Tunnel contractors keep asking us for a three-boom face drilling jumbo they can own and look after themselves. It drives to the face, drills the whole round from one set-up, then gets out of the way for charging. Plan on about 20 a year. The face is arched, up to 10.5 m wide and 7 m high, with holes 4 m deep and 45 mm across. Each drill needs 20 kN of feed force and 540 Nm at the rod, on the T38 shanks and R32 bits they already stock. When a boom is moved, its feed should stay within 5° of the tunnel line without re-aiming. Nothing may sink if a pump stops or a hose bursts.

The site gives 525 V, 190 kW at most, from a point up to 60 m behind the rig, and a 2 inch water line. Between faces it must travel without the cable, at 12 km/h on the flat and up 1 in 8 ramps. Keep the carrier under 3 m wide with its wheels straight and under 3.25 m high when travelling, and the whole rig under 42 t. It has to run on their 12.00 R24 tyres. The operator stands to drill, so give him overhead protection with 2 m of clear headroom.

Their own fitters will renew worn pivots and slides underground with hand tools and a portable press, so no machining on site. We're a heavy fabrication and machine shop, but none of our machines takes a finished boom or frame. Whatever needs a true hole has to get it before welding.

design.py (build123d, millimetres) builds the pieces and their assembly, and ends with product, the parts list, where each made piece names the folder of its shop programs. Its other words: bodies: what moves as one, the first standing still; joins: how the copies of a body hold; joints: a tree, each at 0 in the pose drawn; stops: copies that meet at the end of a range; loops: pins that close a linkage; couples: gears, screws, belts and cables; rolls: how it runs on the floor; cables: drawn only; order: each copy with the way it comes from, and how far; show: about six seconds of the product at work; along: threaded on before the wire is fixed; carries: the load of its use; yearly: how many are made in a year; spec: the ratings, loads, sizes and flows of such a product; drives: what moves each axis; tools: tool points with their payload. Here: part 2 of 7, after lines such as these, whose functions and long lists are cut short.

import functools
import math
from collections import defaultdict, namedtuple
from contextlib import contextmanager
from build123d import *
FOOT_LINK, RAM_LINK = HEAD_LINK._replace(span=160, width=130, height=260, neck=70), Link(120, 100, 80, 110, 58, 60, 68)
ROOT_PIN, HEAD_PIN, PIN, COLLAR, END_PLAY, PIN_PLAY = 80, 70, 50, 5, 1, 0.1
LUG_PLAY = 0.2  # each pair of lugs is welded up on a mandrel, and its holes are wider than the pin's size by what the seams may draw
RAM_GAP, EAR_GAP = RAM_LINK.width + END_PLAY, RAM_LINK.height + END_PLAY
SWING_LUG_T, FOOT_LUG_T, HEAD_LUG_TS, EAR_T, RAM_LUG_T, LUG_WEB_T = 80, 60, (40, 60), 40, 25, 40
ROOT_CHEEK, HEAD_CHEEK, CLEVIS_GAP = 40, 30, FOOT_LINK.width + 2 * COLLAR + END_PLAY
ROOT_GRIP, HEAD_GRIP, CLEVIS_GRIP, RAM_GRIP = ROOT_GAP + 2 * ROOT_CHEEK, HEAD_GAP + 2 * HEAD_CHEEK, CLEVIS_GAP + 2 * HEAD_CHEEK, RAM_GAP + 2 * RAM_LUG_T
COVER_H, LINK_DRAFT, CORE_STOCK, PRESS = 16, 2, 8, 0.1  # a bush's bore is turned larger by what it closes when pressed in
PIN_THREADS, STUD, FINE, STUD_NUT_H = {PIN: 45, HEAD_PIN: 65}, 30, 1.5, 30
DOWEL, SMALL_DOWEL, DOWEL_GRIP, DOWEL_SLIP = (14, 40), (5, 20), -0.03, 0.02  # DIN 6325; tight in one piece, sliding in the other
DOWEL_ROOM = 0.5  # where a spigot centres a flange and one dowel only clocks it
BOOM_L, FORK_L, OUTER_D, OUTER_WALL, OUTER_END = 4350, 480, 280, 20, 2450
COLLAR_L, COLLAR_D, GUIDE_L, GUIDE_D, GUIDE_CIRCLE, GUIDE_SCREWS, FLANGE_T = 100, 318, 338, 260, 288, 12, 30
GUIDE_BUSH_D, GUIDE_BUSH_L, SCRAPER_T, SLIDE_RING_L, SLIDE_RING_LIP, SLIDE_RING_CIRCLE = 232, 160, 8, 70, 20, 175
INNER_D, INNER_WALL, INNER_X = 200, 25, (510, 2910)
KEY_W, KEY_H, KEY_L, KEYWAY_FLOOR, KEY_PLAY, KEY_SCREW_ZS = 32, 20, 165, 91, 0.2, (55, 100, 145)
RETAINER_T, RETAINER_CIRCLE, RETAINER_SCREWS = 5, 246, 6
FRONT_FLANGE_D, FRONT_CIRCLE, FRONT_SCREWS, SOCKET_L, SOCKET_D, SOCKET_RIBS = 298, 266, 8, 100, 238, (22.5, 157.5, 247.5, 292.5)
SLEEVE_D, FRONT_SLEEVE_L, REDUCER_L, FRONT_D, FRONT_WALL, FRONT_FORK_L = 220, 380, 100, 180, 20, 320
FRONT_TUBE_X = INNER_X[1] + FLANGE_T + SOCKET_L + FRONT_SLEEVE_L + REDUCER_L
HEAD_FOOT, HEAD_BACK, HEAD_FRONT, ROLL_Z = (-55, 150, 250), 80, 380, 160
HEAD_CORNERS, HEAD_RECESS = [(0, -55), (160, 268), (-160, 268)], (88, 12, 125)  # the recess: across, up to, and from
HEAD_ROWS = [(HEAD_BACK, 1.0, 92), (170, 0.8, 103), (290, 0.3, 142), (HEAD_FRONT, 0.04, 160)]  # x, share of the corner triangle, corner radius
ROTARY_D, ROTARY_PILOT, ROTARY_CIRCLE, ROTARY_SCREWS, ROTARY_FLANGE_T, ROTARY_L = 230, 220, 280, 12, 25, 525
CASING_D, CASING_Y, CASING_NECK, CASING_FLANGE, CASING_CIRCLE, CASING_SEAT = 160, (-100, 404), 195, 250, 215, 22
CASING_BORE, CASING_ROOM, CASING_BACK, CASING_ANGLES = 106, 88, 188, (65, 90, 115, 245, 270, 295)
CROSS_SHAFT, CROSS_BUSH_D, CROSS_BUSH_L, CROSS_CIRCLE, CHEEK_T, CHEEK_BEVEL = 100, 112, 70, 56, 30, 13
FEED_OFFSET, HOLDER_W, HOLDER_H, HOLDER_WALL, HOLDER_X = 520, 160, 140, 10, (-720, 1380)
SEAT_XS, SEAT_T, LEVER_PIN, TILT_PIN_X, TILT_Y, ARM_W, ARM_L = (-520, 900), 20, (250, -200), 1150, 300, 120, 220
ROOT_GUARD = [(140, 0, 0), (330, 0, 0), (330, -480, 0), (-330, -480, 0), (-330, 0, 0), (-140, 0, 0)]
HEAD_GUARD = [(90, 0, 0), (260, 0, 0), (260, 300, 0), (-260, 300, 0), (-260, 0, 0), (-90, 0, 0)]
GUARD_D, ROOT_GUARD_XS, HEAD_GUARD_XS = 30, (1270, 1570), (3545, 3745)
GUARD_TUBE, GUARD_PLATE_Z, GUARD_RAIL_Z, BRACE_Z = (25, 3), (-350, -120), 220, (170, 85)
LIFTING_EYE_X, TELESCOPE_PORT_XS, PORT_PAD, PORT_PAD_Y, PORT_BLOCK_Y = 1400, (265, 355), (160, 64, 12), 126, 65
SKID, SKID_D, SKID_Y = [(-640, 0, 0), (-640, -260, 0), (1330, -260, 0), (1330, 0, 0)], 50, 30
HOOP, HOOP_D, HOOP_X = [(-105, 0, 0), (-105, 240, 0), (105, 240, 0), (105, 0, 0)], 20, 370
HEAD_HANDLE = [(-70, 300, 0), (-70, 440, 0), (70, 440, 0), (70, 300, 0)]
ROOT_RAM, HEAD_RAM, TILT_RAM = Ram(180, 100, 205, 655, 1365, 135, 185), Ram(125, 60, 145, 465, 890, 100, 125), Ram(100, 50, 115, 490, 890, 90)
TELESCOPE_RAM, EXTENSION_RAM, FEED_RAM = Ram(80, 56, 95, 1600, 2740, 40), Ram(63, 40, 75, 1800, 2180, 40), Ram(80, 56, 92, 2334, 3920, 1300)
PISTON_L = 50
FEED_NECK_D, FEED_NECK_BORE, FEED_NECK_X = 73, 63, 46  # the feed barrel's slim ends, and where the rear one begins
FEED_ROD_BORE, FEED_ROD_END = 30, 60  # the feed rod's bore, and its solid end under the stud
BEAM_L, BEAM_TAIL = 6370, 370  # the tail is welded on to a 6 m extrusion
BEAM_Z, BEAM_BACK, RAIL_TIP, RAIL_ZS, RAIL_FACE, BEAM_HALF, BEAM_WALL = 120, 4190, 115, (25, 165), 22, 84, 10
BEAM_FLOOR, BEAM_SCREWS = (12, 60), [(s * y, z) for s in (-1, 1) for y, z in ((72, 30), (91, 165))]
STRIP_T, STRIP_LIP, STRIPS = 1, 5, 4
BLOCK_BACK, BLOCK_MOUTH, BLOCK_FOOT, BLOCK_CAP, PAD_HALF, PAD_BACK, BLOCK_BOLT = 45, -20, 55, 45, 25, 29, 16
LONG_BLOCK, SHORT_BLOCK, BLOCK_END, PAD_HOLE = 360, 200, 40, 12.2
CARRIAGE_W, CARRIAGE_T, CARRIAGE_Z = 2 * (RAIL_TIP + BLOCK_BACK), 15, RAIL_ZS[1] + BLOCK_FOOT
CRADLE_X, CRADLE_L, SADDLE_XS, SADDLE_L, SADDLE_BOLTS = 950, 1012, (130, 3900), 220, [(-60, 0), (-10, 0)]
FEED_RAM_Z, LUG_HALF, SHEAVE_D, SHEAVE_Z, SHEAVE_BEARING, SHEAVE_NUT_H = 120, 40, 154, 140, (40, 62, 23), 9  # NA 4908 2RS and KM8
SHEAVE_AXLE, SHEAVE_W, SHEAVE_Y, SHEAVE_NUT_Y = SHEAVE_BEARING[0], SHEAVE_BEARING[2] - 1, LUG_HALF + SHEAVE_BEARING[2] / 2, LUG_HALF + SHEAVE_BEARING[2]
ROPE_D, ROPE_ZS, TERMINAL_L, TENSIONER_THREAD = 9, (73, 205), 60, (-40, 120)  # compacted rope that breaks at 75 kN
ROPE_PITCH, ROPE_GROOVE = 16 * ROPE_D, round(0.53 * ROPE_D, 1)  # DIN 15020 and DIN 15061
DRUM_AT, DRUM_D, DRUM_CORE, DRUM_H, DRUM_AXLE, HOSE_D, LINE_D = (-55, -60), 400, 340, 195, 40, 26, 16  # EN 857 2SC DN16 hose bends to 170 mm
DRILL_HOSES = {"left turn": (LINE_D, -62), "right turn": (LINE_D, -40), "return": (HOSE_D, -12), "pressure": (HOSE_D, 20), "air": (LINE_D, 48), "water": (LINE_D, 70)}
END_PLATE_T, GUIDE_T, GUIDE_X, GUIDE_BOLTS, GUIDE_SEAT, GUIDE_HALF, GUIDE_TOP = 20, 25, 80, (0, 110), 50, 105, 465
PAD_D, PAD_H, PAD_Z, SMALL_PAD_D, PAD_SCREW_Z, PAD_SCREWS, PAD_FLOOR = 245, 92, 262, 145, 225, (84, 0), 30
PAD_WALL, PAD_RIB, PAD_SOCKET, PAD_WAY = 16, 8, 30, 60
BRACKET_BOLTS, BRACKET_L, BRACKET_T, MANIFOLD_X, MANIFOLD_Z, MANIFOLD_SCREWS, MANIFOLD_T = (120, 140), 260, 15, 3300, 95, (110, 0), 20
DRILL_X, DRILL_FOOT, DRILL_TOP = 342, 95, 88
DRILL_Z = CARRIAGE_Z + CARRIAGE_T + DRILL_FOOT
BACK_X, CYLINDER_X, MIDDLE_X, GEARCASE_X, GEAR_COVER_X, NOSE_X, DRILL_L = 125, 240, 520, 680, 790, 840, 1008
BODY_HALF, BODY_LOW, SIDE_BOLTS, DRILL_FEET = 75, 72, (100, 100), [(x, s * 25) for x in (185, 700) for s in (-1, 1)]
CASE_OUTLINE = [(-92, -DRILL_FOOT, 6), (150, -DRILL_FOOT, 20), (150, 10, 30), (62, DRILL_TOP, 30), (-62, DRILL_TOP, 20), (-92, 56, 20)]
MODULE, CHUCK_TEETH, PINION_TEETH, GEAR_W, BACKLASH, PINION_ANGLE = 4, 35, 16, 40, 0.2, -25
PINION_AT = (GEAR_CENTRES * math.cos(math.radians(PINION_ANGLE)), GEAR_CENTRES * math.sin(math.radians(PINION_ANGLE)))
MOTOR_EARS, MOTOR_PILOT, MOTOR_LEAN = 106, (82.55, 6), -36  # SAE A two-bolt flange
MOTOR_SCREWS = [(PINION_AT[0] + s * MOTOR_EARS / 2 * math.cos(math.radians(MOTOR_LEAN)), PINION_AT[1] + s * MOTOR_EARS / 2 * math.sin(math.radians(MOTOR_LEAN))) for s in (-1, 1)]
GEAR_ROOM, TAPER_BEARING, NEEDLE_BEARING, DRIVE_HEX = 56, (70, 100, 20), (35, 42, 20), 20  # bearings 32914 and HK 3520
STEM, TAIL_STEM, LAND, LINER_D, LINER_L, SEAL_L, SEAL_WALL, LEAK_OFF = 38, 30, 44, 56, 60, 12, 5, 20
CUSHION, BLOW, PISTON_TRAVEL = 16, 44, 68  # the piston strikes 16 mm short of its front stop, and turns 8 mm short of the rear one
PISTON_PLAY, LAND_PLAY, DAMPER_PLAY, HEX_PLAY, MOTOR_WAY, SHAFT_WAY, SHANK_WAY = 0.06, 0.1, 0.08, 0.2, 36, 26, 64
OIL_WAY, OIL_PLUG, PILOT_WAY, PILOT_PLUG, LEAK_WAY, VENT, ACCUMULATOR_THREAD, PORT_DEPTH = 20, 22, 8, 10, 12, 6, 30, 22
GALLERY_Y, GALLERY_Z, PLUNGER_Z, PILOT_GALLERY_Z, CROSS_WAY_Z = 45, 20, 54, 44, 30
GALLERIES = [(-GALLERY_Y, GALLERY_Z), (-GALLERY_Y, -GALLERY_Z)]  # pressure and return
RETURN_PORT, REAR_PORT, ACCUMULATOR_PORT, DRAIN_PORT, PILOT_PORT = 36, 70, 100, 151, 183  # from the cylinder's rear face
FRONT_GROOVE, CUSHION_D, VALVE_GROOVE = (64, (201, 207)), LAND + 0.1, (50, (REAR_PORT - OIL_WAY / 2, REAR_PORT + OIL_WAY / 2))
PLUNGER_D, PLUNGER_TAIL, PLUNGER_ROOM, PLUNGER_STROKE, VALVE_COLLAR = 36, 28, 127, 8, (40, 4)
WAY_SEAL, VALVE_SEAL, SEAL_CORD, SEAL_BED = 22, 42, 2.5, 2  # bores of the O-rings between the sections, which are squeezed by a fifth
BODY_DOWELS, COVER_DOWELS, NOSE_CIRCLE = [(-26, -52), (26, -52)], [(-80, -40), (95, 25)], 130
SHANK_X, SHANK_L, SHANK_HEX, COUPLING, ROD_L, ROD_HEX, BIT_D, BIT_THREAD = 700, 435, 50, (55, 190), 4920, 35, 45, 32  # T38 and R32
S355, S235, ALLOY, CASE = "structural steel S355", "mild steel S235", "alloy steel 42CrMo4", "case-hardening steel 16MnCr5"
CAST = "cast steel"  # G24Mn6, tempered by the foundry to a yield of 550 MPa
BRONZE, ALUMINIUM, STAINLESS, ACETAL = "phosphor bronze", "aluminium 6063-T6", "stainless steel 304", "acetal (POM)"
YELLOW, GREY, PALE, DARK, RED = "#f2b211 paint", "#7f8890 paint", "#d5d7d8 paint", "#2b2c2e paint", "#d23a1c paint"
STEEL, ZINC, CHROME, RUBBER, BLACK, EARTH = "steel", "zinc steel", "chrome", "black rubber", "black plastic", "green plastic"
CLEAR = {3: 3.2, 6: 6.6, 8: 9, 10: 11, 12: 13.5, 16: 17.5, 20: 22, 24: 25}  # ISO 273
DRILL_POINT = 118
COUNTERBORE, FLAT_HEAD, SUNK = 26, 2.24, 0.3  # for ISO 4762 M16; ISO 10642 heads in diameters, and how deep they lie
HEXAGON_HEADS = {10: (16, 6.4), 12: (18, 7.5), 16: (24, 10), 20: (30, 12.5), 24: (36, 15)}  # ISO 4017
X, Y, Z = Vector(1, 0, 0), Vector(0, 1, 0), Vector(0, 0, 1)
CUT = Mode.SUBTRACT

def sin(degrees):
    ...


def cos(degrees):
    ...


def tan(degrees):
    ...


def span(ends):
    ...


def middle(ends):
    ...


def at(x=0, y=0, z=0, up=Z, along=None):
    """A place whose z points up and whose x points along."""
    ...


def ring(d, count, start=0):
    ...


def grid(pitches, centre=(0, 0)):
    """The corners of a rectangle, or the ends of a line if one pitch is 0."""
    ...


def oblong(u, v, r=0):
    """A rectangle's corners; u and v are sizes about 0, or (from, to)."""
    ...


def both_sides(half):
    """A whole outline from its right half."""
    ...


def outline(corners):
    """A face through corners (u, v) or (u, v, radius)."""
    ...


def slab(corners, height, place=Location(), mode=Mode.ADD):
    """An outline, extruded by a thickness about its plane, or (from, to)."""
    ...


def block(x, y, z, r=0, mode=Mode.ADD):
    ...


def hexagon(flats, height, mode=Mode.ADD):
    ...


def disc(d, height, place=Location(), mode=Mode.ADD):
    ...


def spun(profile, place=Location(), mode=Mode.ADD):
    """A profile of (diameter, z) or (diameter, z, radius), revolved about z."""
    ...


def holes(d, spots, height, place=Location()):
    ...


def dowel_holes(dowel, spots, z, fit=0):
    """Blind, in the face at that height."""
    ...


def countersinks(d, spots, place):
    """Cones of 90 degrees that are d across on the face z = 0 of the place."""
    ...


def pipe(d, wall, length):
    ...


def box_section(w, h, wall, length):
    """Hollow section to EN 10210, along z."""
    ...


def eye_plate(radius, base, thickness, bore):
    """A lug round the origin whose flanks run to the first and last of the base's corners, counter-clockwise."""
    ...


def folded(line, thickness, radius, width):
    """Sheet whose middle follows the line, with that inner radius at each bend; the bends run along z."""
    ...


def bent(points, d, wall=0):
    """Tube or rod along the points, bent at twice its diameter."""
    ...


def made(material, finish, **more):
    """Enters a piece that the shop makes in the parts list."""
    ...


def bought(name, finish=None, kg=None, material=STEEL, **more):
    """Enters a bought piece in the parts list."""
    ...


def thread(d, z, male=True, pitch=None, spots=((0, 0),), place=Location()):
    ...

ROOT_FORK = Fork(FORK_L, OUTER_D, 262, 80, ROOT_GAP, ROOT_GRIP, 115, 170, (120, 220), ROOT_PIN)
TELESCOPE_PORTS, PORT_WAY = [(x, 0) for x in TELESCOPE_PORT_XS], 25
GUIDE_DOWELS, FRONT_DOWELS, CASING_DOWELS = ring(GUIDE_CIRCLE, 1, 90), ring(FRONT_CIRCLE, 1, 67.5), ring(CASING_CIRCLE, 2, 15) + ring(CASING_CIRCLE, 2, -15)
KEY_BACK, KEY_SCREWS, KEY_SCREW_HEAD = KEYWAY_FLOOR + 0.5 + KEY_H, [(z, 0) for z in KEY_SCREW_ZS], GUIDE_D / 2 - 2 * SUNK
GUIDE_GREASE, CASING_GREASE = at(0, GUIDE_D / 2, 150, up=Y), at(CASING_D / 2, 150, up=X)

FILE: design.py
@made(BRONZE, "bronze")
def make_guide_bush():
    outside, bore = GUIDE_BUSH_D + PRESS, INNER_D + 0.3 + PRESS
    with BuildPart() as piece:
        spun([(bore + 2, 0), (outside - 1, 0), (outside, 2), (outside, GUIDE_BUSH_L), (bore + 2, GUIDE_BUSH_L), (bore, GUIDE_BUSH_L - 1), (bore, 1)])
    return piece.part


def tongued_ring(outside, thickness, play):
    """Follows the inner tube and its two keyways with that play all round."""
    disc(outside, thickness)
    disc(INNER_D + 2 * play, thickness, mode=CUT)
    for way in (X, -X):
        slab(oblong((KEYWAY_FLOOR + play, KEY_BACK), KEY_W - 2 * play), thickness, at(along=way))


@made("rubber NBR", RUBBER)
def make_scraper():
    """Drawn free; its seat and the tube squeeze it by a ninth."""
    with BuildPart() as piece:
        tongued_ring(GUIDE_BUSH_D + 2, SCRAPER_T, play=-1)
    return piece.part


@made(S235, ZINC)
def make_scraper_retainer():
    with BuildPart() as piece:
        tongued_ring(GUIDE_D + 4, RETAINER_T, play=3)
        holes(CLEAR[6], ring(RETAINER_CIRCLE, RETAINER_SCREWS), RETAINER_T)
    return piece.part


@made(S355, CHROME)
def make_inner_tube():
    """Nothing is welded on to its sliding face; the guide's two keys run in its keyways."""
    with BuildPart() as piece:
        pipe(INNER_D, INNER_WALL, span(INNER_X))
        for way in (X, -X):
            slab(oblong((KEYWAY_FLOOR, INNER_D), KEY_W + KEY_PLAY), (0, span(INNER_X)), at(along=way), CUT)
        holes(10, ring(SLIDE_RING_CIRCLE, 4, 45), (0, 26))
    return piece.part


@made(BRONZE, "bronze")
def make_key():
    """A wearing piece; the roll-over's full torque presses its flank with 60 MPa"""
    with BuildPart() as piece:
        block(KEY_H, KEY_W, (0, KEY_L))
        holes(10, KEY_SCREWS, KEY_H, at(up=X, along=Z))
    return piece.part


@made(BRONZE, "bronze")
def make_slide_ring():
    """A cup over the inner tube's tail, which bears the boom's rear reaction, 220 kN, with 22 MPa; the screws only keep it on."""
    outside, seat, bore = OUTER_D - 2 * OUTER_WALL - 0.6, INNER_D + 0.2, INNER_D - 2 * INNER_WALL
    with BuildPart() as piece:
        spun([(bore, 0), (outside - 4, 0), (outside, 2), (outside, SLIDE_RING_L - 2), (outside - 4, SLIDE_RING_L),
              (seat + 2, SLIDE_RING_L), (seat, SLIDE_RING_L - 1), (seat, SLIDE_RING_LIP), (bore, SLIDE_RING_LIP)])
        holes(CLEAR[10], ring(SLIDE_RING_CIRCLE, 4, 45), (0, SLIDE_RING_LIP))
    return piece.part


@made(S355, YELLOW)
def make_inner_flange():
    with BuildPart() as piece:
        spun([(STUD + 1, 0), (FRONT_FLANGE_D - 6, 0), (FRONT_FLANGE_D, 3), (FRONT_FLANGE_D, FLANGE_T), (SLEEVE_D - 2 * FRONT_WALL - 0.2, FLANGE_T),
              (SLEEVE_D - 2 * FRONT_WALL - 0.2, FLANGE_T + 4), (SLEEVE_D - 2 * FRONT_WALL - 2.2, FLANGE_T + 5), (STUD + 1, FLANGE_T + 5)])
        holes(16, ring(FRONT_CIRCLE, FRONT_SCREWS), (0, FLANGE_T))
        dowel_holes(DOWEL, FRONT_DOWELS, FLANGE_T, DOWEL_GRIP)
    return piece.part


@made(S355, YELLOW)
def make_front_socket():
    bore = SLEEVE_D - 2 * FRONT_WALL
    with BuildPart() as piece:
        spun([(bore + 2, 0), (FRONT_FLANGE_D, 0), (FRONT_FLANGE_D, FLANGE_T), (SOCKET_D, FLANGE_T), (SLEEVE_D, SOCKET_L), (bore, SOCKET_L), (bore, 1)])
        holes(CLEAR[16], ring(FRONT_CIRCLE, FRONT_SCREWS), (0, FLANGE_T))
        dowel_holes(DOWEL, FRONT_DOWELS, 0, DOWEL_ROOM)
    return piece.part


@made(S355, YELLOW)
def make_socket_rib():
    rim = FRONT_FLANGE_D / 2 - 3
    with BuildPart() as piece:
        slab([(SOCKET_D / 2, FLANGE_T), (rim, FLANGE_T), (rim, FLANGE_T + 10), (SLEEVE_D / 2 + 10, SOCKET_L), (SLEEVE_D / 2, SOCKET_L)], 10)
    return piece.part


@made(S355, YELLOW)
def make_front_sleeve():
    with BuildPart() as piece:
        pipe(SLEEVE_D, FRONT_WALL, FRONT_SLEEVE_L)
    return piece.part


@made(S355, YELLOW)
def make_front_cone():
    bore = FRONT_D - 2 * FRONT_WALL
    with BuildPart() as piece:
        spun([(bore, 0), (SLEEVE_D - 1, 0), (SLEEVE_D - 1, 25), (FRONT_D, REDUCER_L), (bore, REDUCER_L)])
    return piece.part


@made(S355, YELLOW)
def make_front_tube():
    with BuildPart() as piece:
        pipe(FRONT_D, FRONT_WALL, BOOM_L - FRONT_FORK_L - FRONT_TUBE_X)
    return piece.part


@made(S235, PALE)
def make_root_guard():
    with BuildPart() as piece:
        bent(ROOT_GUARD, GUARD_D)
    return piece.part


@made(S235, PALE)
def make_guard_plate():
    with BuildPart() as piece:
        block(span(ROOT_GUARD_XS), span(GUARD_PLATE_Z), 4, 10)
    return piece.part


@made(S235, PALE)
def make_head_guard():
    with BuildPart() as piece:
        bent(HEAD_GUARD, GUARD_D)
    return piece.part


@made(S235, PALE)
def make_guard_rail():
    with BuildPart() as piece:
        pipe(*GUARD_TUBE, span(HEAD_GUARD_XS) - GUARD_D)
    return piece.part


@made(S235, PALE)
def make_guard_bar():
    with BuildPart() as piece:
        pipe(*GUARD_TUBE, span(ROOT_GUARD_XS) - GUARD_D)
    return piece.part


BRACE_RUN = Vector(span(HEAD_GUARD_XS) - GUARD_D, 0, span(BRACE_Z))
BRACE_SLOPE = BRACE_RUN.get_angle(X)


@made(S235, PALE)
def make_guard_brace():
    mitre = Vector(0, sin(BRACE_SLOPE), cos(BRACE_SLOPE))
    with BuildPart() as piece:
        with Locations((0, 0, -GUARD_D)):
            pipe(*GUARD_TUBE, BRACE_RUN.length + 2 * GUARD_D)
        split(bisect_by=Plane((0, 0, 0), z_dir=mitre))
        split(bisect_by=Plane((0, 0, BRACE_RUN.length), z_dir=-mitre))
    return piece.part


# ======== Boom: head, roll-over and feed holder

HEAD_DRAINS = grid((100, 100), (0, ROLL_Z))  # they also hold it down on the mill


def head_blank():
    """A bell that flows from the three-cornered back to the round seat of the rotary unit; z is the boom's x."""
    with BuildPart() as piece:
        for x, share, radius in HEAD_ROWS:
            with BuildSketch(Plane.XY.offset(x)):
                Polygon(*[(u * share, ROLL_Z + (v - ROLL_Z) * share) for u, v in HEAD_CORNERS], align=None)
                offset(amount=radius)
        loft()
        spun([(0, HEAD_BACK + 45), (ROTARY_PILOT - 24, HEAD_BACK + 45, 20), (ROTARY_PILOT - 6, HEAD_FRONT), (0, HEAD_FRONT)], at(0, ROLL_Z), CUT)
        across, top, start = HEAD_RECESS
        for side in (-1, 1):
            recess = extrude(at(side * (across + 100), top - 150, start) * outline(oblong(200, 300, 20)), HEAD_FRONT - start + 1, dir=Z, taper=-LINK_DRAFT, mode=Mode.PRIVATE)
            add(recess.fillet(10, recess.faces().sort_by()[0].edges()), mode=CUT)
    return piece.part


@made(CAST, YELLOW)
def make_boom_head():
    with BuildPart() as piece:
        add(head_blank())
        disc(ROTARY_PILOT, (HEAD_FRONT - 20, HEAD_FRONT), at(0, ROLL_Z), CUT)
        holes(16, ring(ROTARY_CIRCLE, ROTARY_SCREWS, 15), (HEAD_FRONT - 34, HEAD_FRONT), at(0, ROLL_Z))
        holes(CLEAR[8], HEAD_DRAINS, (HEAD_BACK, HEAD_BACK + 50))
    return piece.part


@made(S235, PALE)
def make_head_handle():
    with BuildPart() as piece:
        bent(HEAD_HANDLE, HOOP_D)
    return piece.part


# It turns the feed's weight, 14 kNm at most, and only holds against the feed force, which adds 10 kNm
ROTARY = "helical rotary actuator, 360 degrees, 14 kNm at 200 bar, 34 kNm holding, with bearings, drive pins and counterbalance valves"
ROTARY_SHAFT = [(110, -180), (110, -120), (150, -120), (150, 60), (190, 60), (190, 200), (150, 200), (150, 420), (190, 420), (190, 460), (170, 460)]
CASING_SCREWS = [(CASING_CIRCLE / 2 * cos(a), CASING_CIRCLE / 2 * sin(a)) for a in CASING_ANGLES]


@bought(ROTARY, YELLOW, 125)
def make_rotary_housing():
    end = ROTARY_L - 36
    with BuildPart() as piece:
        spun([(0, -210), (186, -210), (186, -15), (ROTARY_PILOT - 2.2, -15), (ROTARY_PILOT - 0.2, -14), (ROTARY_PILOT - 0.2, 0), (316, 0), (316, ROTARY_FLANGE_T),
              (ROTARY_D, ROTARY_FLANGE_T), (ROTARY_D, 170), (ROTARY_D - 6, 173), (ROTARY_D, 176), (ROTARY_D, 330), (ROTARY_D + 8, 334), (ROTARY_D + 8, end - 6), (ROTARY_D - 4, end), (0, end)])
        spun([(0, -180), *[(d + 0.2, z) for d, z in ROTARY_SHAFT], (170.2, end), (0, end)], mode=CUT)
        holes(CLEAR[16], ring(ROTARY_CIRCLE, ROTARY_SCREWS, 15), (0, ROTARY_FLANGE_T))
    return piece.part


@bought(ROTARY, YELLOW, 105, threads=thread(16, (ROTARY_L, ROTARY_L - 30), False, spots=CASING_SCREWS))
def make_rotary_shaft():
    with BuildPart() as piece:
        spun([(0, -180), *ROTARY_SHAFT, (170, ROTARY_L - 35), (CASING_FLANGE, ROTARY_L - 35), (CASING_FLANGE, ROTARY_L), (0, ROTARY_L)])
        holes(16, CASING_SCREWS, (ROTARY_L - 30, ROTARY_L))
        for spot in CASING_DOWELS:
            disc(DOWEL[0] - DOWEL_SLIP, DOWEL[1], at(*spot, ROTARY_L))
    return piece.part


def casing_blank():
    """A cross barrel on a flanged neck; parted at z = 0."""
    with BuildPart() as piece:
        disc(CASING_D, CASING_Y, at(up=Y))
        spun([(0, 0), (CASING_FLANGE, 0), (CASING_FLANGE, CASING_SEAT + 2, 4), (172, CASING_SEAT + 5, 8), (136, CASING_NECK), (0, CASING_NECK)], at(-CASING_NECK, up=X))
    return piece.part


@made(CAST, YELLOW)
def make_tilt_casing():
    flange = at(-CASING_NECK, up=X)
    with BuildPart() as piece:
        add(casing_blank())
        disc(CASING_BORE, CASING_Y, at(up=Y), CUT)
        disc(CASING_ROOM, (0, CASING_NECK), flange, CUT)
        for y, way in zip(CASING_Y, (Y, -Y)):
            spun([(0, 0), (CROSS_BUSH_D + 2, 0), (CROSS_BUSH_D, 1), (CROSS_BUSH_D, CROSS_BUSH_L + 2), (0, CROSS_BUSH_L + 2)], at(0, y, up=way), CUT)
        holes(CLEAR[16], CASING_SCREWS, (0, CASING_SEAT), flange)
        holes(DOWEL[0] + DOWEL_SLIP, CASING_DOWELS, (0, CASING_SEAT), flange)
        disc(8, (-CASING_D / 2, 0), CASING_GREASE, CUT)
        spun(oblong((CASING_BACK, CASING_FLANGE + 2), (CASING_SEAT, CASING_SEAT + 12)), flange, CUT)
    return piece.part


@made(S355, YELLOW)
def make_tilt_lever():
    reach = math.hypot(*LEVER_PIN)
    with BuildPart() as piece:
        eye_plate(52, [(reach - 20, -84), (reach - 20, 84)], RAM_LUG_T, PIN + LUG_PLAY)
        disc(CASING_D + 0.4, RAM_LUG_T, at(reach), CUT)
    return piece.part


CROSS_SHAFT_L = FEED_OFFSET - HOLDER_W / 2 - CASING_Y[0] + COLLAR + END_PLAY / 2


@made(S355, STEEL)
def make_cross_shaft():
    with BuildPart() as piece:
        disc(CROSS_SHAFT - PIN_PLAY, (0, CROSS_SHAFT_L))
        holes(12, ring(CROSS_CIRCLE, 4, 45), (0, 30))
    return piece.part


@made(S355, YELLOW)
def make_shaft_cover():
    with BuildPart() as piece:
        disc(CASING_D - 10, CARRIAGE_T)
        holes(CLEAR[12], ring(CROSS_CIRCLE, 4, 45), CARRIAGE_T)
    return piece.part


@made(S355, YELLOW)
def make_holder_tube():
    with BuildPart() as piece:
        box_section(HOLDER_W, HOLDER_H, HOLDER_WALL, span(HOLDER_X))
    return piece.part


@made(S355, YELLOW)
def make_holder_cheek():
    """The cross shaft is welded into it from both sides, flush in the two bevels, before it goes on the tube."""
    with BuildPart() as piece:
        slab(both_sides([(110, -85, 40), (280, -45, 15), (280, 45, 15), (110, 85, 40)]), CHEEK_T)
        disc(CROSS_SHAFT, CHEEK_T, mode=CUT)
        chamfer(piece.edges().filter_by(GeomType.CIRCLE).filter_by(lambda edge: edge.is_closed), CHEEK_BEVEL)
    return piece.part


@made(S355, YELLOW)
def make_holder_seat():
    with BuildPart() as piece:
        block(LONG_BLOCK, CARRIAGE_W, SEAT_T, 10)
        holes(CLEAR[12], block_bolts(LONG_BLOCK), SEAT_T)
    return piece.part


@made(S355, YELLOW)
def make_holder_end():
    with BuildPart() as piece:
        block(HOLDER_W - 8, HOLDER_H - 8, END_PLATE_T, 12)
        disc(STUD + 1, END_PLATE_T, mode=CUT)
    return piece.part


@made(S355, YELLOW)
def make_holder_arm():
    with BuildPart() as piece:
        box_section(ARM_W, ARM_W, 6, ARM_L)
    return piece.part


@made(S235, YELLOW)
def make_skid():
    with BuildPart() as piece:
        bent(SKID, SKID_D, wall=5)
    return piece.part


@made(S235, PALE)
def make_hose_hoop():
    with BuildPart() as piece:
        bent(HOOP, HOOP_D)
    return piece.part


# ======== Hydraulic cylinders: along z from the tail's pin or shoulder, each rod as it lies when closed

def ram_name(ram, ends):
    return f"hydraulic cylinder {ram.bore}/{ram.rod} x {ram.stroke}, 250 bar, {ends}, with load-holding valves"


def barrel(ram, start):
    mouth = ram.tail + ram.stroke + PISTON_L
    spun([(0, start), (ram.outer - 10, start), (ram.outer, start + 5), (ram.outer, mouth - 10), (ram.outer + 6, mouth - 7), (ram.outer + 6, mouth + ram.gland),
          (ram.rod + 0.2, mouth + ram.gland), (ram.rod + 0.2, mouth), (ram.bore, mouth), (ram.bore, ram.tail), (0, ram.tail)])


def piston_rod(ram, end):
    spun([(0, ram.tail), (ram.bore - 0.2, ram.tail), (ram.bore - 0.2, ram.tail + PISTON_L), (ram.rod, ram.tail + PISTON_L), (ram.rod, end), (0, end)])


BALL_EYES = {PIN: (74, 108, 36), HEAD_PIN: (100, 160, 48)}  # for each pin: the ball, and the eye's outside and width


def ball_eye_barrel(ram, pin):
    ball, eye, width = BALL_EYES[pin]
    with BuildPart() as piece:
        barrel(ram, ram.tail - 22)
        disc(eye, width, at(up=Y))
        block(eye - 28, width, (0, ram.tail - 20))
        Sphere(ball / 2 + 0.1, rotation=(90, 0, 0), mode=CUT)
    return piece.part


def clevis_rod(ram, link, pin, gap, grip, play=0):
    throat, back, eye = link.boss / 2 + 16, link.boss / 2 + 46, at(0, 0, ram.closed, up=Y)
    with BuildPart() as piece:
        piston_rod(ram, ram.closed - back)
        disc(pin + 44, grip, eye)
        slab(both_sides([(grip / 2, ram.closed - back, 24), (grip / 2, ram.closed)]), pin + 36, at(up=X))
        block(2 * link.boss, gap, (ram.closed - throat, ram.closed + throat), mode=CUT)
        disc(pin + play, grip, eye, CUT)
    return piece.part


def eye_ball(pin):
    with BuildPart() as piece:
        Sphere(BALL_EYES[pin][0] / 2)
        disc(pin + 7, RAM_GAP - 0.4)
        disc(pin, 2 * RAM_GAP, mode=CUT)
    return piece.part


def stud_barrel(ram, stud):
    with BuildPart() as piece:
        barrel(ram, 0)
        disc(STUD, (-stud, 0))
    return piece.part


def stud_rod(ram, stud):
    with BuildPart() as piece:
        piston_rod(ram, ram.closed)
        disc(STUD, (ram.closed, ram.closed + stud))
    return piece.part


END_STUD = END_PLATE_T + STUD_NUT_H + 3


def stud_threads(start, length):
    return thread(STUD, (start, start + length), pitch=FINE)


ROOT_CYLINDER = ram_name(ROOT_RAM, "ball eye and clevis") + " and a 1:1 flow divider"


@bought(ROOT_CYLINDER, DARK, 98)
def make_root_barrel():
    return ball_eye_barrel(ROOT_RAM, HEAD_PIN)


@bought(ROOT_CYLINDER, CHROME, 86)
def make_root_rod():
    return clevis_rod(ROOT_RAM, FOOT_LINK, HEAD_PIN, CLEVIS_GAP, CLEVIS_GRIP, LUG_PLAY)


@bought(ROOT_CYLINDER, STEEL, 1.2)
def make_root_ball():
    return eye_ball(HEAD_PIN)


@bought(ram_name(HEAD_RAM, "ball eye and clevis"), DARK, 37)
def make_head_barrel():
    return ball_eye_barrel(HEAD_RAM, PIN)


@bought(ram_name(HEAD_RAM, "ball eye and clevis"), CHROME, 24)
def make_head_rod():
    return clevis_rod(HEAD_RAM, RAM_LINK, PIN, RAM_GAP, RAM_GRIP)


@bought(ram_name(HEAD_RAM, "ball eye and clevis"), STEEL, 0.8)
def make_head_ball():
    return eye_ball(PIN)


@bought(ram_name(TILT_RAM, "two eyes"), DARK, 24)
def make_tilt_barrel():
    with BuildPart() as piece:
        barrel(TILT_RAM, TILT_RAM.tail - 25)
        disc(90, RAM_LINK.width, at(up=Y))
        block(60, 60, (0, TILT_RAM.tail - 20))
        disc(PIN, RAM_GAP, at(up=Y), CUT)
    return piece.part


@bought(ram_name(TILT_RAM, "two eyes"), CHROME, 17)
def make_tilt_rod():
    eye = at(0, 0, TILT_RAM.closed, up=Y)
    with BuildPart() as piece:
        piston_rod(TILT_RAM, TILT_RAM.closed)
        disc(90, RAM_LINK.width, eye)
        disc(PIN + 0.05, RAM_GAP, eye, CUT)
    return piece.part


PORT_FACE = at(-PORT_BLOCK_Y, 0, -ROOT_FORK.floor, up=-X, along=Z)


@bought(ram_name(TELESCOPE_RAM, "two studs"), DARK, 35, threads=stud_threads(0, -88) + thread(20, (0, -18), False, FINE, TELESCOPE_PORTS, PORT_FACE))
def make_telescope_barrel():
    """Both ports lie in a block at its tail, in line with the two holes in the fork's flank."""
    with BuildPart() as piece:
        add(stud_barrel(TELESCOPE_RAM, stud=88))
        slab(oblong((TELESCOPE_PORT_XS[0] - 22, TELESCOPE_PORT_XS[1] + 22), 40), (-24, 0), PORT_FACE)
        holes(20, TELESCOPE_PORTS, (-18, 0), PORT_FACE)
    return piece.part


@bought("long hose nipple M20 x 1.5 with sealing edge", ZINC, 0.3, threads=thread(20, (0, -14), pitch=FINE))
def make_long_nipple():
    neck = PORT_PAD_Y - PORT_BLOCK_Y + 10
    with BuildPart() as piece:
        spun([(0, -14), (20, -14), (20, 0), (PORT_WAY - 1, 0), (PORT_WAY - 1, neck), (LINE_D, neck), (LINE_D, neck + 32), (0, neck + 32)])
        hexagon(27, (neck, neck + 12))
        disc(10, (-14, neck + 32), mode=CUT)
    return piece.part


@bought(ram_name(TELESCOPE_RAM, "two studs"), CHROME, 53, threads=stud_threads(TELESCOPE_RAM.closed, 68))
def make_telescope_rod():
    return stud_rod(TELESCOPE_RAM, stud=68)


@bought(ram_name(EXTENSION_RAM, "two studs"), DARK, 23, threads=stud_threads(0, -48))
def make_extension_barrel():
    return stud_barrel(EXTENSION_RAM, stud=48)


@bought(ram_name(EXTENSION_RAM, "two studs"), CHROME, 22, threads=stud_threads(EXTENSION_RAM.closed, END_STUD))
def make_extension_rod():
    return stud_rod(EXTENSION_RAM, stud=END_STUD)


SHEAVE_XS = [x + middle([u for u, _ in SADDLE_BOLTS]) for x in SADDLE_XS]
FEED_TOP_HOLES = [(FEED_RAM.closed - x - u, 0) for x in SADDLE_XS for u, _ in SADDLE_BOLTS]
TRUNNIONS = [at(SHEAVE_Z - FEED_RAM_Z, 0, FEED_RAM.closed - x, up=way) for x, way in zip(SHEAVE_XS, (-Y, Y))]
FEED_LUG_H = CARRIAGE_Z - FEED_RAM_Z

@bought(ram_name(FEED_RAM, "rod stud and two mounting blocks"), DARK, 60,
        threads=thread(12, (FEED_LUG_H, FEED_LUG_H - 28), False, spots=FEED_TOP_HOLES, place=at(up=X, along=Z))
        + [t for trunnion in TRUNNIONS for t in thread(SHEAVE_AXLE, (SHEAVE_NUT_Y - 2, SHEAVE_NUT_Y + SHEAVE_NUT_H), pitch=FINE, place=trunnion)])
def make_feed_barrel():
    """Its blocks carry the saddles, and a trunnion on each carries a sheave. They sit on slim necks, which clear the sheaves; the rear neck guides the rod."""
    cap, gland, end = FEED_RAM.tail - 20, FEED_RAM.tail + FEED_RAM.stroke + PISTON_L + FEED_RAM.gland, FEED_RAM.closed - FEED_NECK_X
    with BuildPart() as piece:
        for trunnion in TRUNNIONS:
            block((-LUG_HALF, FEED_LUG_H), 2 * LUG_HALF, (trunnion.position.Z - 45, trunnion.position.Z + 45))
            disc(SHEAVE_AXLE, (0, SHEAVE_NUT_Y + SHEAVE_NUT_H), trunnion)
        barrel(FEED_RAM, cap)
        disc(FEED_NECK_D, (0, cap))
        disc(FEED_NECK_D, (gland, end))
        disc(FEED_RAM.rod + 0.2, (gland, end), mode=CUT)
        disc(FEED_NECK_BORE, (20, cap), mode=CUT)
        disc(10, (0, 20), mode=CUT)
        holes(12, FEED_TOP_HOLES, (FEED_LUG_H - 28, FEED_LUG_H), at(up=X, along=Z))
    return piece.part


@bought(ram_name(FEED_RAM, "rod stud and two mounting blocks"), CHROME, 39, threads=stud_threads(FEED_RAM.closed, END_STUD))
def make_feed_rod():
    """A thick tube, which takes the feed's thrust as a strut. The oil runs through it to both sides of the piston; its pipe and ports are left out"""
    with BuildPart() as piece:
        add(stud_rod(FEED_RAM, stud=END_STUD))
        disc(FEED_ROD_BORE, (FEED_RAM.tail, FEED_RAM.closed - FEED_ROD_END), mode=CUT)
    return piece.part


# ======== Feed

def rail_head(z):
    """An arrow head whose two faces are the track, with a shoulder behind each for the strip's lips."""
    corner, shoulder = RAIL_TIP - RAIL_FACE, 2 * RAIL_FACE - RAIL_TIP + BEAM_HALF
    return [(BEAM_HALF, z - shoulder, 1), (corner, z - RAIL_FACE, 2), (RAIL_TIP, z, 2), (corner, z + RAIL_FACE, 2), (BEAM_HALF, z + shoulder, 1)]


def beam_length(length, screwed_end):
    """An open channel over a hollow floor."""
    inside, top = BEAM_HALF - BEAM_WALL, rail_head(RAIL_ZS[1])[-1][1]
    with BuildPart() as piece:
        slab(both_sides([*rail_head(RAIL_ZS[0]), *rail_head(RAIL_ZS[1]), (inside, top, 2), (inside, BEAM_FLOOR[1], 4)]), (0, length))
        block(116, (BEAM_FLOOR[0] + BEAM_WALL, BEAM_FLOOR[1] - BEAM_WALL), (0, length), 6, CUT)
        holes(12, BEAM_SCREWS, 2 * 38, at(0, 0, screwed_end))
    return piece.part


BRACKET_X = BEAM_BACK + HOLDER_X[1] - EXTENSION_RAM.closed - EXTENSION_RAM.stroke
BRACKET_SCREWS = grid(BRACKET_BOLTS, (-BRACKET_L / 2 - 30, 0))


@made(ALUMINIUM, "aluminium")
def make_feed_beam():
    length = BEAM_L - BEAM_TAIL
    with BuildPart() as piece:
        add(beam_length(length, length))
        holes(12, BRACKET_SCREWS, (0, 32), at(0, BEAM_FLOOR[0], BRACKET_X - BEAM_TAIL, up=Y, along=Z))
        holes(8, grid(MANIFOLD_SCREWS), 2 * BEAM_HALF, at(0, MANIFOLD_Z, MANIFOLD_X - BEAM_TAIL, up=X, along=Z))
    return piece.part


@made(ALUMINIUM, "aluminium")
def make_beam_tail():
    return beam_length(BEAM_TAIL, 0)


STRIP_RISE = (STRIP_T / 2 + 0.05) / cos(45)
STRIP_LINE = [(-RAIL_FACE - STRIP_LIP, STRIP_LIP - RAIL_FACE - STRIP_RISE), (-RAIL_FACE, -RAIL_FACE - STRIP_RISE), (STRIP_RISE, 0),
              (-RAIL_FACE, RAIL_FACE + STRIP_RISE), (-RAIL_FACE - STRIP_LIP, RAIL_FACE + STRIP_RISE - STRIP_LIP)]


@made(STAINLESS, "stainless steel")
def make_rail_strip():
    with BuildPart() as piece:
        folded(STRIP_LINE, STRIP_T, 1.5, (0, BEAM_L / STRIPS))
    return piece.part


def block_bolts(length, x=0):
    return grid((length - 2 * BLOCK_END, 2 * (RAIL_TIP + BLOCK_BOLT)), (x, 0))


def slide_block(length):
    """The origin lies on the rail's tip; two bolts pass through foot and pad into the cap."""
    spots, across = grid((0, length - 2 * BLOCK_END), (BLOCK_BOLT, 0)), at(up=Y)
    with BuildPart() as piece:
        slab([(BLOCK_MOUTH, -BLOCK_FOOT, 2), (BLOCK_BACK, -BLOCK_FOOT, 2), (BLOCK_BACK, BLOCK_CAP - 14, 4), (BLOCK_BACK - 14, BLOCK_CAP, 4), (BLOCK_MOUTH, BLOCK_CAP, 2)], length)
        block((BLOCK_MOUTH, PAD_BACK), 2 * PAD_HALF, length, mode=CUT)
        holes(CLEAR[12], spots, (-BLOCK_FOOT, 0), across)
        holes(12, spots, (0, BLOCK_CAP), across)
    return piece.part


def slide_pad(length):
    apex, half = (STRIP_T + 0.35) / cos(45), PAD_HALF - 0.1
    with BuildPart() as piece:
        slab([(BLOCK_MOUTH, -half), (PAD_BACK, -half), (PAD_BACK, half), (BLOCK_MOUTH, half), (BLOCK_MOUTH, apex - BLOCK_MOUTH), (apex, 0), (BLOCK_MOUTH, BLOCK_MOUTH - apex)], length)
        holes(PAD_HOLE, grid((0, length - 2 * BLOCK_END), (BLOCK_BOLT, 0)), 2 * PAD_HALF, at(up=Y))
    return piece.part


@made(ALUMINIUM, "aluminium")
def make_long_block():
    return slide_block(LONG_BLOCK)


@made(ALUMINIUM, "aluminium")
def make_short_block():
    return slide_block(SHORT_BLOCK)


@made(ACETAL, BLACK)
def make_long_pad():
    return slide_pad(LONG_BLOCK)


@made(ACETAL, BLACK)
def make_short_pad():
    return slide_pad(SHORT_BLOCK)


GUIDE_EARS = [(GUIDE_HALF - 25, DRILL_Z + 45, 10), (GUIDE_HALF - 25, GUIDE_TOP - 40, 10), (GUIDE_HALF, GUIDE_TOP - 35, 8), (GUIDE_HALF, GUIDE_TOP, 8)]
GUIDE_SLOT = (80, (GUIDE_TOP - 58, GUIDE_TOP - 22))


@made(S355, DARK)
def make_rear_plate():
    with BuildPart() as piece:
        block(2 * RAIL_TIP + 6, (BEAM_FLOOR[0] + 1, sum(RAIL_ZS)), END_PLATE_T, 10)
        holes(CLEAR[12], BEAM_SCREWS, END_PLATE_T)
        holes(STUD + 1, [(0, FEED_RAM_Z)], END_PLATE_T)
        holes(CLEAR[12], [(SHEAVE_Y, ROPE_ZS[0])], END_PLATE_T)
    return piece.part


@made(S355, YELLOW)
def make_front_plate():
    with BuildPart() as piece:
        slab(both_sides([(RAIL_TIP + 3, 0, 20), (RAIL_TIP + 3, PAD_Z, 60), *GUIDE_EARS]), END_PLATE_T)
        holes(CLEAR[12], BEAM_SCREWS, END_PLATE_T)
        countersinks(12 * FLAT_HEAD + 2 * SUNK, BEAM_SCREWS, at(0, 0, END_PLATE_T / 2))
        holes(GUIDE_SEAT, [(0, DRILL_Z)], END_PLATE_T)
        block(*GUIDE_SLOT, END_PLATE_T, 12, CUT)
        holes(12, [(-SHEAVE_Y, ROPE_ZS[0]), *grid(PAD_SCREWS, (0, PAD_SCREW_Z))], END_PLATE_T)
    return piece.part


@made(S355, YELLOW)
def make_middle_guide():
    foot = CARRIAGE_Z + CARRIAGE_T
    with BuildPart() as piece:
        slab(both_sides([(GUIDE_HALF + 15, foot), (GUIDE_HALF + 15, foot + 50, 20), *GUIDE_EARS]), GUIDE_T)
        holes(GUIDE_SEAT, [(0, DRILL_Z)], GUIDE_T)
        block(*GUIDE_SLOT, GUIDE_T, 12, CUT)
        block(60, (foot + 18, DRILL_Z - 46), GUIDE_T, 10, CUT)
        holes(12, grid(GUIDE_BOLTS[::-1]), (foot, foot + 28), at(up=Y))
    return piece.part


def barbed_bush(plate, bore=BIT_D - 3, collar=COLLAR):
    """Driven through a plate until its barb springs out behind it."""
    shank, barb, tip = GUIDE_SEAT - 0.1, -plate - 0.5, -plate - 5
    with BuildPart() as piece:
        spun([(bore, tip), (GUIDE_SEAT - 1, tip), (GUIDE_SEAT + 1.2, barb - 0.5), (GUIDE_SEAT + 1.2, barb), (shank, barb), (shank, 0), (78, 0), (78, collar), (bore + 2, collar), (bore, collar - 1)])
    return piece.part


@made(ACETAL, BLACK)
def make_rod_bush():
    return barbed_bush(END_PLATE_T)


@made(ACETAL, BLACK)
def make_middle_bush():
    return barbed_bush(GUIDE_T)


def nose_pad(d, centre, rod_ways):
    """A ribbed shell that is open toward the front plate; in that plate's coordinates, on z = 0."""
    screws = grid(PAD_SCREWS, (0, PAD_SCREW_Z))
    with BuildPart() as piece:
        spun([(0, 0), (d, 0), (d - 6, PAD_H, 16), (0, PAD_H)], at(0, centre))
        with BuildSketch():
            with Locations((0, centre)):
                Circle(d / 2 - PAD_WALL)
                Rectangle(PAD_RIB, d, mode=CUT)
            with Locations((0, PAD_SCREW_Z), (0, 2 * centre - PAD_SCREW_Z)):
                Rectangle(d, PAD_RIB, mode=CUT)
            for size, spot in [(PAD_SOCKET, spot) for spot in screws] + [(PAD_WAY, spot) for spot in rod_ways]:
                with Locations(spot):
                    Circle(size / 2 + PAD_RIB + 1, mode=CUT)
        extrude(amount=PAD_H - PAD_WALL, mode=CUT)
        holes(CLEAR[12], screws, (0, PAD_H))
        holes(PAD_SOCKET, screws, (PAD_FLOOR, PAD_H))
        for spot in rod_ways:
            disc(PAD_WAY, (0, PAD_H), at(*spot), CUT)
    return piece.part


@made("rubber NR", RUBBER)
def make_nose_pad():
    return nose_pad(PAD_D, PAD_Z, [(0, DRILL_Z)])


@made("rubber NR", RUBBER)
def make_centre_pad():
    return nose_pad(SMALL_PAD_D, PAD_SCREW_Z, [])


CRADLE_BLOCK_XS, ANCHOR_T = (-195, 395), 25


@made(S355, DARK)
def make_cradle():
    with BuildPart() as piece:
        block(CRADLE_L, CARRIAGE_W, CARRIAGE_T, 12)
        for side in (-1, 1):
            slab(oblong(span(CRADLE_BLOCK_XS) - SHORT_BLOCK, 100, 25), CARRIAGE_T, at(middle(CRADLE_BLOCK_XS), side * CARRIAGE_W / 2), CUT)
        holes(CLEAR[12], [spot for x in CRADLE_BLOCK_XS for spot in block_bolts(SHORT_BLOCK, x)], CARRIAGE_T)
        holes(CLEAR[16], DRILL_FEET, CARRIAGE_T, at(DRILL_X - CRADLE_X))
    return piece.part


@made(S355, DARK)
def make_rope_anchor():
    with BuildPart() as piece:
        slab(both_sides([(SHEAVE_Y + 16, ROPE_ZS[1] - 20, 6), (SHEAVE_Y + 16, CARRIAGE_Z)]), ANCHOR_T)
        holes(12, grid((2 * SHEAVE_Y, 0), (0, ROPE_ZS[1])), ANCHOR_T)
    return piece.part


def swaged_end(start, end):
    with BuildPart() as piece:
        spun([(0, start), (12, start), (12, end), (16, end), (16, end + TERMINAL_L - 5), (13, end + TERMINAL_L), (0, end + TERMINAL_L)])
    return piece.part


@bought(f"swaged rope terminal M12 for {ROPE_D} mm wire rope", ZINC, 0.1, threads=thread(12, (0, -20)))
def make_rope_terminal():
    return swaged_end(-20, 0)


@bought(f"swaged rope tensioner M12 x {span(TENSIONER_THREAD)} for {ROPE_D} mm wire rope", ZINC, 0.22, threads=thread(12, TENSIONER_THREAD[::-1]))
def make_rope_tensioner():
    """Sets the tension of both ropes, which pull against each other through the cradle."""
    return swaged_end(*TENSIONER_THREAD)


@bought("ISO4032 M12")
def make_nut_m12():
    with BuildPart() as piece:
        hexagon(HEXAGON_HEADS[12][0], (0, 10.8))
        disc(12, (0, 10.8), mode=CUT)
    return piece.part


def saddle():
    with BuildPart() as piece:
        block(SADDLE_L, CARRIAGE_W, CARRIAGE_T, 12)
        holes(CLEAR[12], block_bolts(SHORT_BLOCK) + SADDLE_BOLTS, CARRIAGE_T)
    return piece.part


@made(S355, DARK)
def make_drum_saddle():
    with BuildPart() as piece:
        add(saddle())
        holes(16, grid((0, 2 * DRUM_AT[1]), (DRUM_AT[0], 0)), CARRIAGE_T)
    return piece.part


@made(S355, PALE)
def make_guide_saddle():
    with BuildPart() as piece:
        add(saddle())
        holes(CLEAR[12], grid(GUIDE_BOLTS, (GUIDE_X, 0)), CARRIAGE_T)
    return piece.part


DRUM_LIFT, DRUM_T = 14, 3


@made(S235, DARK)
def make_hose_drum():
    with BuildPart() as piece:
        pipe(DRUM_CORE, DRUM_T, DRUM_H - 2 * (DRUM_LIFT + DRUM_T))
    return piece.part


@made(S235, DARK)
def make_drum_flange():
    with BuildPart() as piece:
        pipe(DRUM_D, (DRUM_D - GUIDE_SEAT) / 2, DRUM_T)
    return piece.part


@made(ACETAL, BLACK)
def make_drum_bush():
    return barbed_bush(DRUM_T, DRUM_AXLE, DRUM_LIFT)


@made(ALLOY, ZINC)
def make_drum_axle():
    shank, length, head = DRUM_AXLE - 0.3, DRUM_H + END_PLAY / 2, DRUM_AXLE + 18
    with BuildPart() as piece:
        spun([(CLEAR[16], -length), (shank - 2, -length), (shank, 1 - length), (shank, 0), (head, 0), (head, 8), (head - 4, 10), (CLEAR[16], 10)])
    return piece.part


GROOVE_CIRCLE = ROPE_PITCH - ROPE_D + 2 * ROPE_GROOVE


def sheave_blank():
    half, seat = SHEAVE_W / 2, SHEAVE_BEARING[1] - 0.05
    with BuildPart() as piece:
        spun([(seat + 1, -half), (SHEAVE_D, -half), (SHEAVE_D, half), (seat + 1, half), (seat, half - 0.5), (seat, 0.5 - half)])
    return piece.part


@made(ALLOY, ZINC)
def make_sheave():
    """The beam's floor and the saddle lie too close for the rope to leave its groove."""
    with BuildPart() as piece:
        add(sheave_blank())
        with BuildSketch(Plane.XZ) as groove:
            SlotCenterPoint((SHEAVE_D / 2, 0), (GROOVE_CIRCLE / 2, 0), 2 * ROPE_GROOVE)
        revolve(groove.sketch, Axis.Z, mode=CUT)
    return piece.part


@bought("sealed needle bearing NA 4908 2RS, 53 kN static", STEEL, 0.25)
def make_sheave_bearing():
    bore, outside, width = SHEAVE_BEARING
    with BuildPart() as piece:
        disc(outside, SHEAVE_W)
        disc(bore + 8, width)
        disc(bore, width, mode=CUT)
    return piece.part


@made(S355, YELLOW)
def make_bracket_foot():
    with BuildPart() as piece:
        block((-BRACKET_L, 0), 2 * BEAM_HALF - 4, BRACKET_T, 8)
        holes(CLEAR[12], BRACKET_SCREWS, BRACKET_T)
    return piece.part


BRACKET_DROP = BEAM_Z + BEAM_FLOOR[0] - BRACKET_T


@made(S355, YELLOW)
def make_bracket_face():
    with BuildPart() as piece:
        block(110, (-45, BRACKET_DROP), BRACKET_T)
        disc(STUD + 1, BRACKET_T, mode=CUT)
    return piece.part


@made(S355, YELLOW)
def make_bracket_rib():
    with BuildPart() as piece:
        slab([(-BRACKET_T, -40), (-BRACKET_T, BRACKET_DROP), (10 - BRACKET_L, BRACKET_DROP), (10 - BRACKET_L, BRACKET_DROP - 12), (-45, -40)], BRACKET_T)
    return piece.part


HOSE_BEND = (DRUM_CORE + HOSE_D) / 2 + 2
HOSE_Y = HOSE_BEND - DRUM_AT[1]


@made(S355, YELLOW)
def make_manifold_foot():
    with BuildPart() as piece:
        block(MANIFOLD_SCREWS[0] + 40, 40, BEAM_WALL, 6)
        holes(CLEAR[8], grid(MANIFOLD_SCREWS), BEAM_WALL)
    return piece.part


@made(S355, YELLOW)
def make_hose_manifold():
    """Reaches out between the slide blocks, and holds the drill's hoses where they leave the bundles."""
    root, inner, outer, top = BEAM_HALF + BEAM_WALL, HOSE_Y - 24, HOSE_Y + 60, DRILL_Z + 98
    with BuildPart() as piece:
        slab([(root, MANIFOLD_Z - 18), (inner + 10, MANIFOLD_Z - 18, 10), (outer, MANIFOLD_Z + 60, 20), (outer, top, 20), (inner, top, 10), (inner, MANIFOLD_Z + 18, 6), (root, MANIFOLD_Z + 18)], MANIFOLD_T)
        for d, z in DRILL_HOSES.values():
            holes(d + 1, [(HOSE_Y, DRILL_Z + z)], MANIFOLD_T)
    return piece.part


# ======== Rock drill: each piece along z from its rear face, y up
# Oil at 230 bar always presses on the piston's front ring, 386 mm2, and draws it back. The land then uncovers the pilot port, which
# throws the plunger back and lets oil to the rear ring, 814 mm2, through 450 mm2 all round the plunger: 9.8 kN over 44 mm, or 333 J
# after the losses in the ways. Just before the blow the piston's groove joins the pilot port to the drain, and the plunger goes
# forward again and opens the rear room to the return. Where it finds no shank to strike, the front land shuts a cushion of oil in.

def drill_feet(start, end):
    holes(16, [(y, start - x) for x, y in DRILL_FEET if start < x < end], (-DRILL_FOOT, 28 - DRILL_FOOT), at(up=Y))


def plug_depth(plug):
    return min(1.4 * plug, PORT_DEPTH)


def drilling(d, depth, place=Location()):
    """A blind hole along the place's z, which ends in the drill's point."""
    spun([(0, 0), (d, 0), (d, depth), (0, depth + d / 2 / tan(DRILL_POINT / 2))], place, CUT)


def cross_way(d, place, mouth, end, plug):
    """Drilled inward along the place's z from its mouth to its end, and tapped at the mouth."""
    spun([(0, end - d / 2 / tan(DRILL_POINT / 2)), (d, end), (d, mouth), (0, mouth)], place, CUT)
    disc(plug, (mouth - plug_depth(plug), mouth), place, CUT)


def seal_beds(bore, spots, z):
    holes(bore + 2 * SEAL_CORD, spots, 2 * SEAL_BED, at(0, 0, z))


Way = namedtuple("Way", "d place mouth end plug")


def flank_way(d, y, z, end, plug, side=-1):
    return Way(d, at(0, y, z, up=X * side), BODY_HALF, end, plug)


def drain_way(z, y=-GALLERY_Z):
    """From the flank, through the return gallery, into the bore."""
    return flank_way(PILOT_WAY, y, z, 0, PILOT_PLUG)


BACK_WAYS = [Way(OIL_WAY, at(0, GALLERY_Z, CROSS_WAY_Z, up=-X), -CASE_OUTLINE[0][0], -6, OIL_PLUG), Way(OIL_WAY, at(0, 0, CROSS_WAY_Z, up=Y), DRILL_TOP, GALLERY_Z - 2, OIL_PLUG)]
RETURN_WAY = flank_way(OIL_WAY - 1, -GALLERY_Z, ACCUMULATOR_PORT, GALLERY_Y, ACCUMULATOR_THREAD)
CYLINDER_WAYS = [
    Way(OIL_WAY, at(0, 0, RETURN_PORT, up=-Y), BODY_LOW, -PLUNGER_Z, OIL_PLUG),
    Way(OIL_WAY - 1, at(0, 0, REAR_PORT, up=-Y), BODY_LOW, -PLUNGER_Z, OIL_PLUG),
    flank_way(OIL_WAY - 1, -GALLERY_Z, RETURN_PORT, 0, OIL_PLUG),
    flank_way(OIL_WAY, GALLERY_Z / 2, middle(FRONT_GROOVE[1]), 30, OIL_PLUG),
    Way(PILOT_WAY, at(0, 0, PILOT_PORT, up=Y), DRILL_TOP, 10, PILOT_PLUG),
    drain_way(DRAIN_PORT, 4 - GALLERY_Z),
    drain_way(MIDDLE_X - CYLINDER_X - LEAK_OFF),
]
BOLT_SINK, STEM_ROOM = 23, 0.5


@made(ALLOY, DARK)
def make_back_head():
    length, valve = CYLINDER_X - BACK_X, [(0, PLUNGER_Z)]
    with BuildPart() as piece:
        slab(CASE_OUTLINE, (0, length))
        holes(CLEAR[16], grid(SIDE_BOLTS), (0, length))
        holes(COUNTERBORE, grid(SIDE_BOLTS), (0, BOLT_SINK))
        holes(MOTOR_WAY, [PINION_AT], (0, length))
        holes(MOTOR_PILOT[0], [PINION_AT], (0, MOTOR_PILOT[1] + 0.5))
        holes(10, MOTOR_SCREWS, (0, 24))
        holes(OIL_WAY - 1, GALLERIES, (0, length))
        holes(OIL_PLUG, GALLERIES, (0, PORT_DEPTH))
        holes(OIL_WAY + 1, valve, (CROSS_WAY_Z - 11, length))
        for way in BACK_WAYS:
            cross_way(*way)
        disc(TAIL_STEM + STEM_ROOM, (length - PISTON_TRAVEL - 2, length), mode=CUT)
        disc(VENT, (0, length), mode=CUT)  # lets the room behind the piston breathe
        seal_beds(WAY_SEAL, GALLERIES, length)
        seal_beds(VALVE_SEAL, valve, length)
        drill_feet(BACK_X, CYLINDER_X)
    return piece.part


def drill_body(length, ways):
    block(2 * BODY_HALF, (-BODY_LOW, DRILL_TOP), (0, length), 18)
    holes(CLEAR[16], grid(SIDE_BOLTS), (0, length))
    dowel_holes(SMALL_DOWEL, BODY_DOWELS, length, DOWEL_SLIP)
    for way in ways:
        cross_way(*way)


CYLINDER_L, PILOT_GALLERY = MIDDLE_X - CYLINDER_X, (PILOT_WAY + 1, (PLUNGER_ROOM, PILOT_PORT + 6))
CYLINDER_BORES = [(LINER_D, (0, LINER_L)), (LAND, (LINER_L, FRONT_GROOVE[1][0])), (CUSHION_D, (FRONT_GROOVE[1][1], CYLINDER_L - LINER_L)), (LINER_D, (CYLINDER_L - LINER_L, CYLINDER_L))]


@made(ALLOY, DARK)
def make_drill_cylinder():
    """The lands' bore is hardened, and is ground in line with both guides' seats."""
    with BuildPart() as piece:
        drill_body(CYLINDER_L, [*CYLINDER_WAYS, RETURN_WAY])
        for bore in (*CYLINDER_BORES, FRONT_GROOVE):
            disc(*bore, mode=CUT)
        holes(OIL_WAY, GALLERIES, (0, CYLINDER_L))
        for d, ends in ((PLUNGER_D, (0, PLUNGER_ROOM)), (VALVE_COLLAR[0], (0, VALVE_COLLAR[1])), VALVE_GROOVE):
            holes(d, [(0, PLUNGER_Z)], ends)
        disc(*PILOT_GALLERY, at(0, PILOT_GALLERY_Z), CUT)
    return piece.part


# From the intermediate body's rear face: the damper's rear end and its collar's; for each of its two diameters, the drain and the O-ring
DAMPER_END, DAMPER_STEP, DAMPER_COLLAR, DAMPER_STROKE, DAMPER_CORD, DAMPER_BED = 42, 110, 72, 6, 3.5, (3, 5)
DAMPER_LANDS = [(LINER_D, 67, 54.5), (DAMPER_COLLAR, 135, 152.5)]
DAMPER_FLOOR = DAMPER_STEP - DAMPER_STROKE
INTAKE_WAYS = [flank_way(OIL_WAY - 1, GALLERY_Z, DAMPER_FLOOR, 10, ACCUMULATOR_THREAD, side) for side in (-1, 1)]
DAMPER_DRAINS = [drain_way(port) for _, port, _ in DAMPER_LANDS]
MIDDLE_GALLERIES = list(zip((OIL_WAY, LEAK_WAY), GALLERIES, (DAMPER_FLOOR + 4, DAMPER_LANDS[1][1] + 2)))


@made(ALLOY, DARK)
def make_intermediate_body():
    """The pressure gallery feeds the room behind the damper's collar, which bears 37 kN at 230 bar; what leaks past goes to the return."""
    length = GEARCASE_X - MIDDLE_X
    with BuildPart() as piece:
        drill_body(length, INTAKE_WAYS + DAMPER_DRAINS)
        dowel_holes(SMALL_DOWEL, BODY_DOWELS, 0)
        disc(STEM + STEM_ROOM, (0, length), mode=CUT)
        disc(LINER_D, (DAMPER_END - DAMPER_STROKE, length), mode=CUT)
        disc(DAMPER_COLLAR, (DAMPER_FLOOR, length), mode=CUT)
        for d, spot, depth in MIDDLE_GALLERIES:
            drilling(d, depth, at(*spot))
        seal_beds(WAY_SEAL, GALLERIES, 0)
        disc(VENT, (0, BODY_LOW), at(0, 0, DAMPER_END - DAMPER_STROKE + 2, up=-Y), CUT)  # the lubricating air leaves here
    return piece.part


GEAR_WALL = GEAR_COVER_X - GEARCASE_X - GEAR_ROOM
GEAR_ROOMS = [(MODULE * (CHUCK_TEETH + 2) + 6, (0, 0)), (MODULE * (PINION_TEETH + 2) + 6, PINION_AT)]
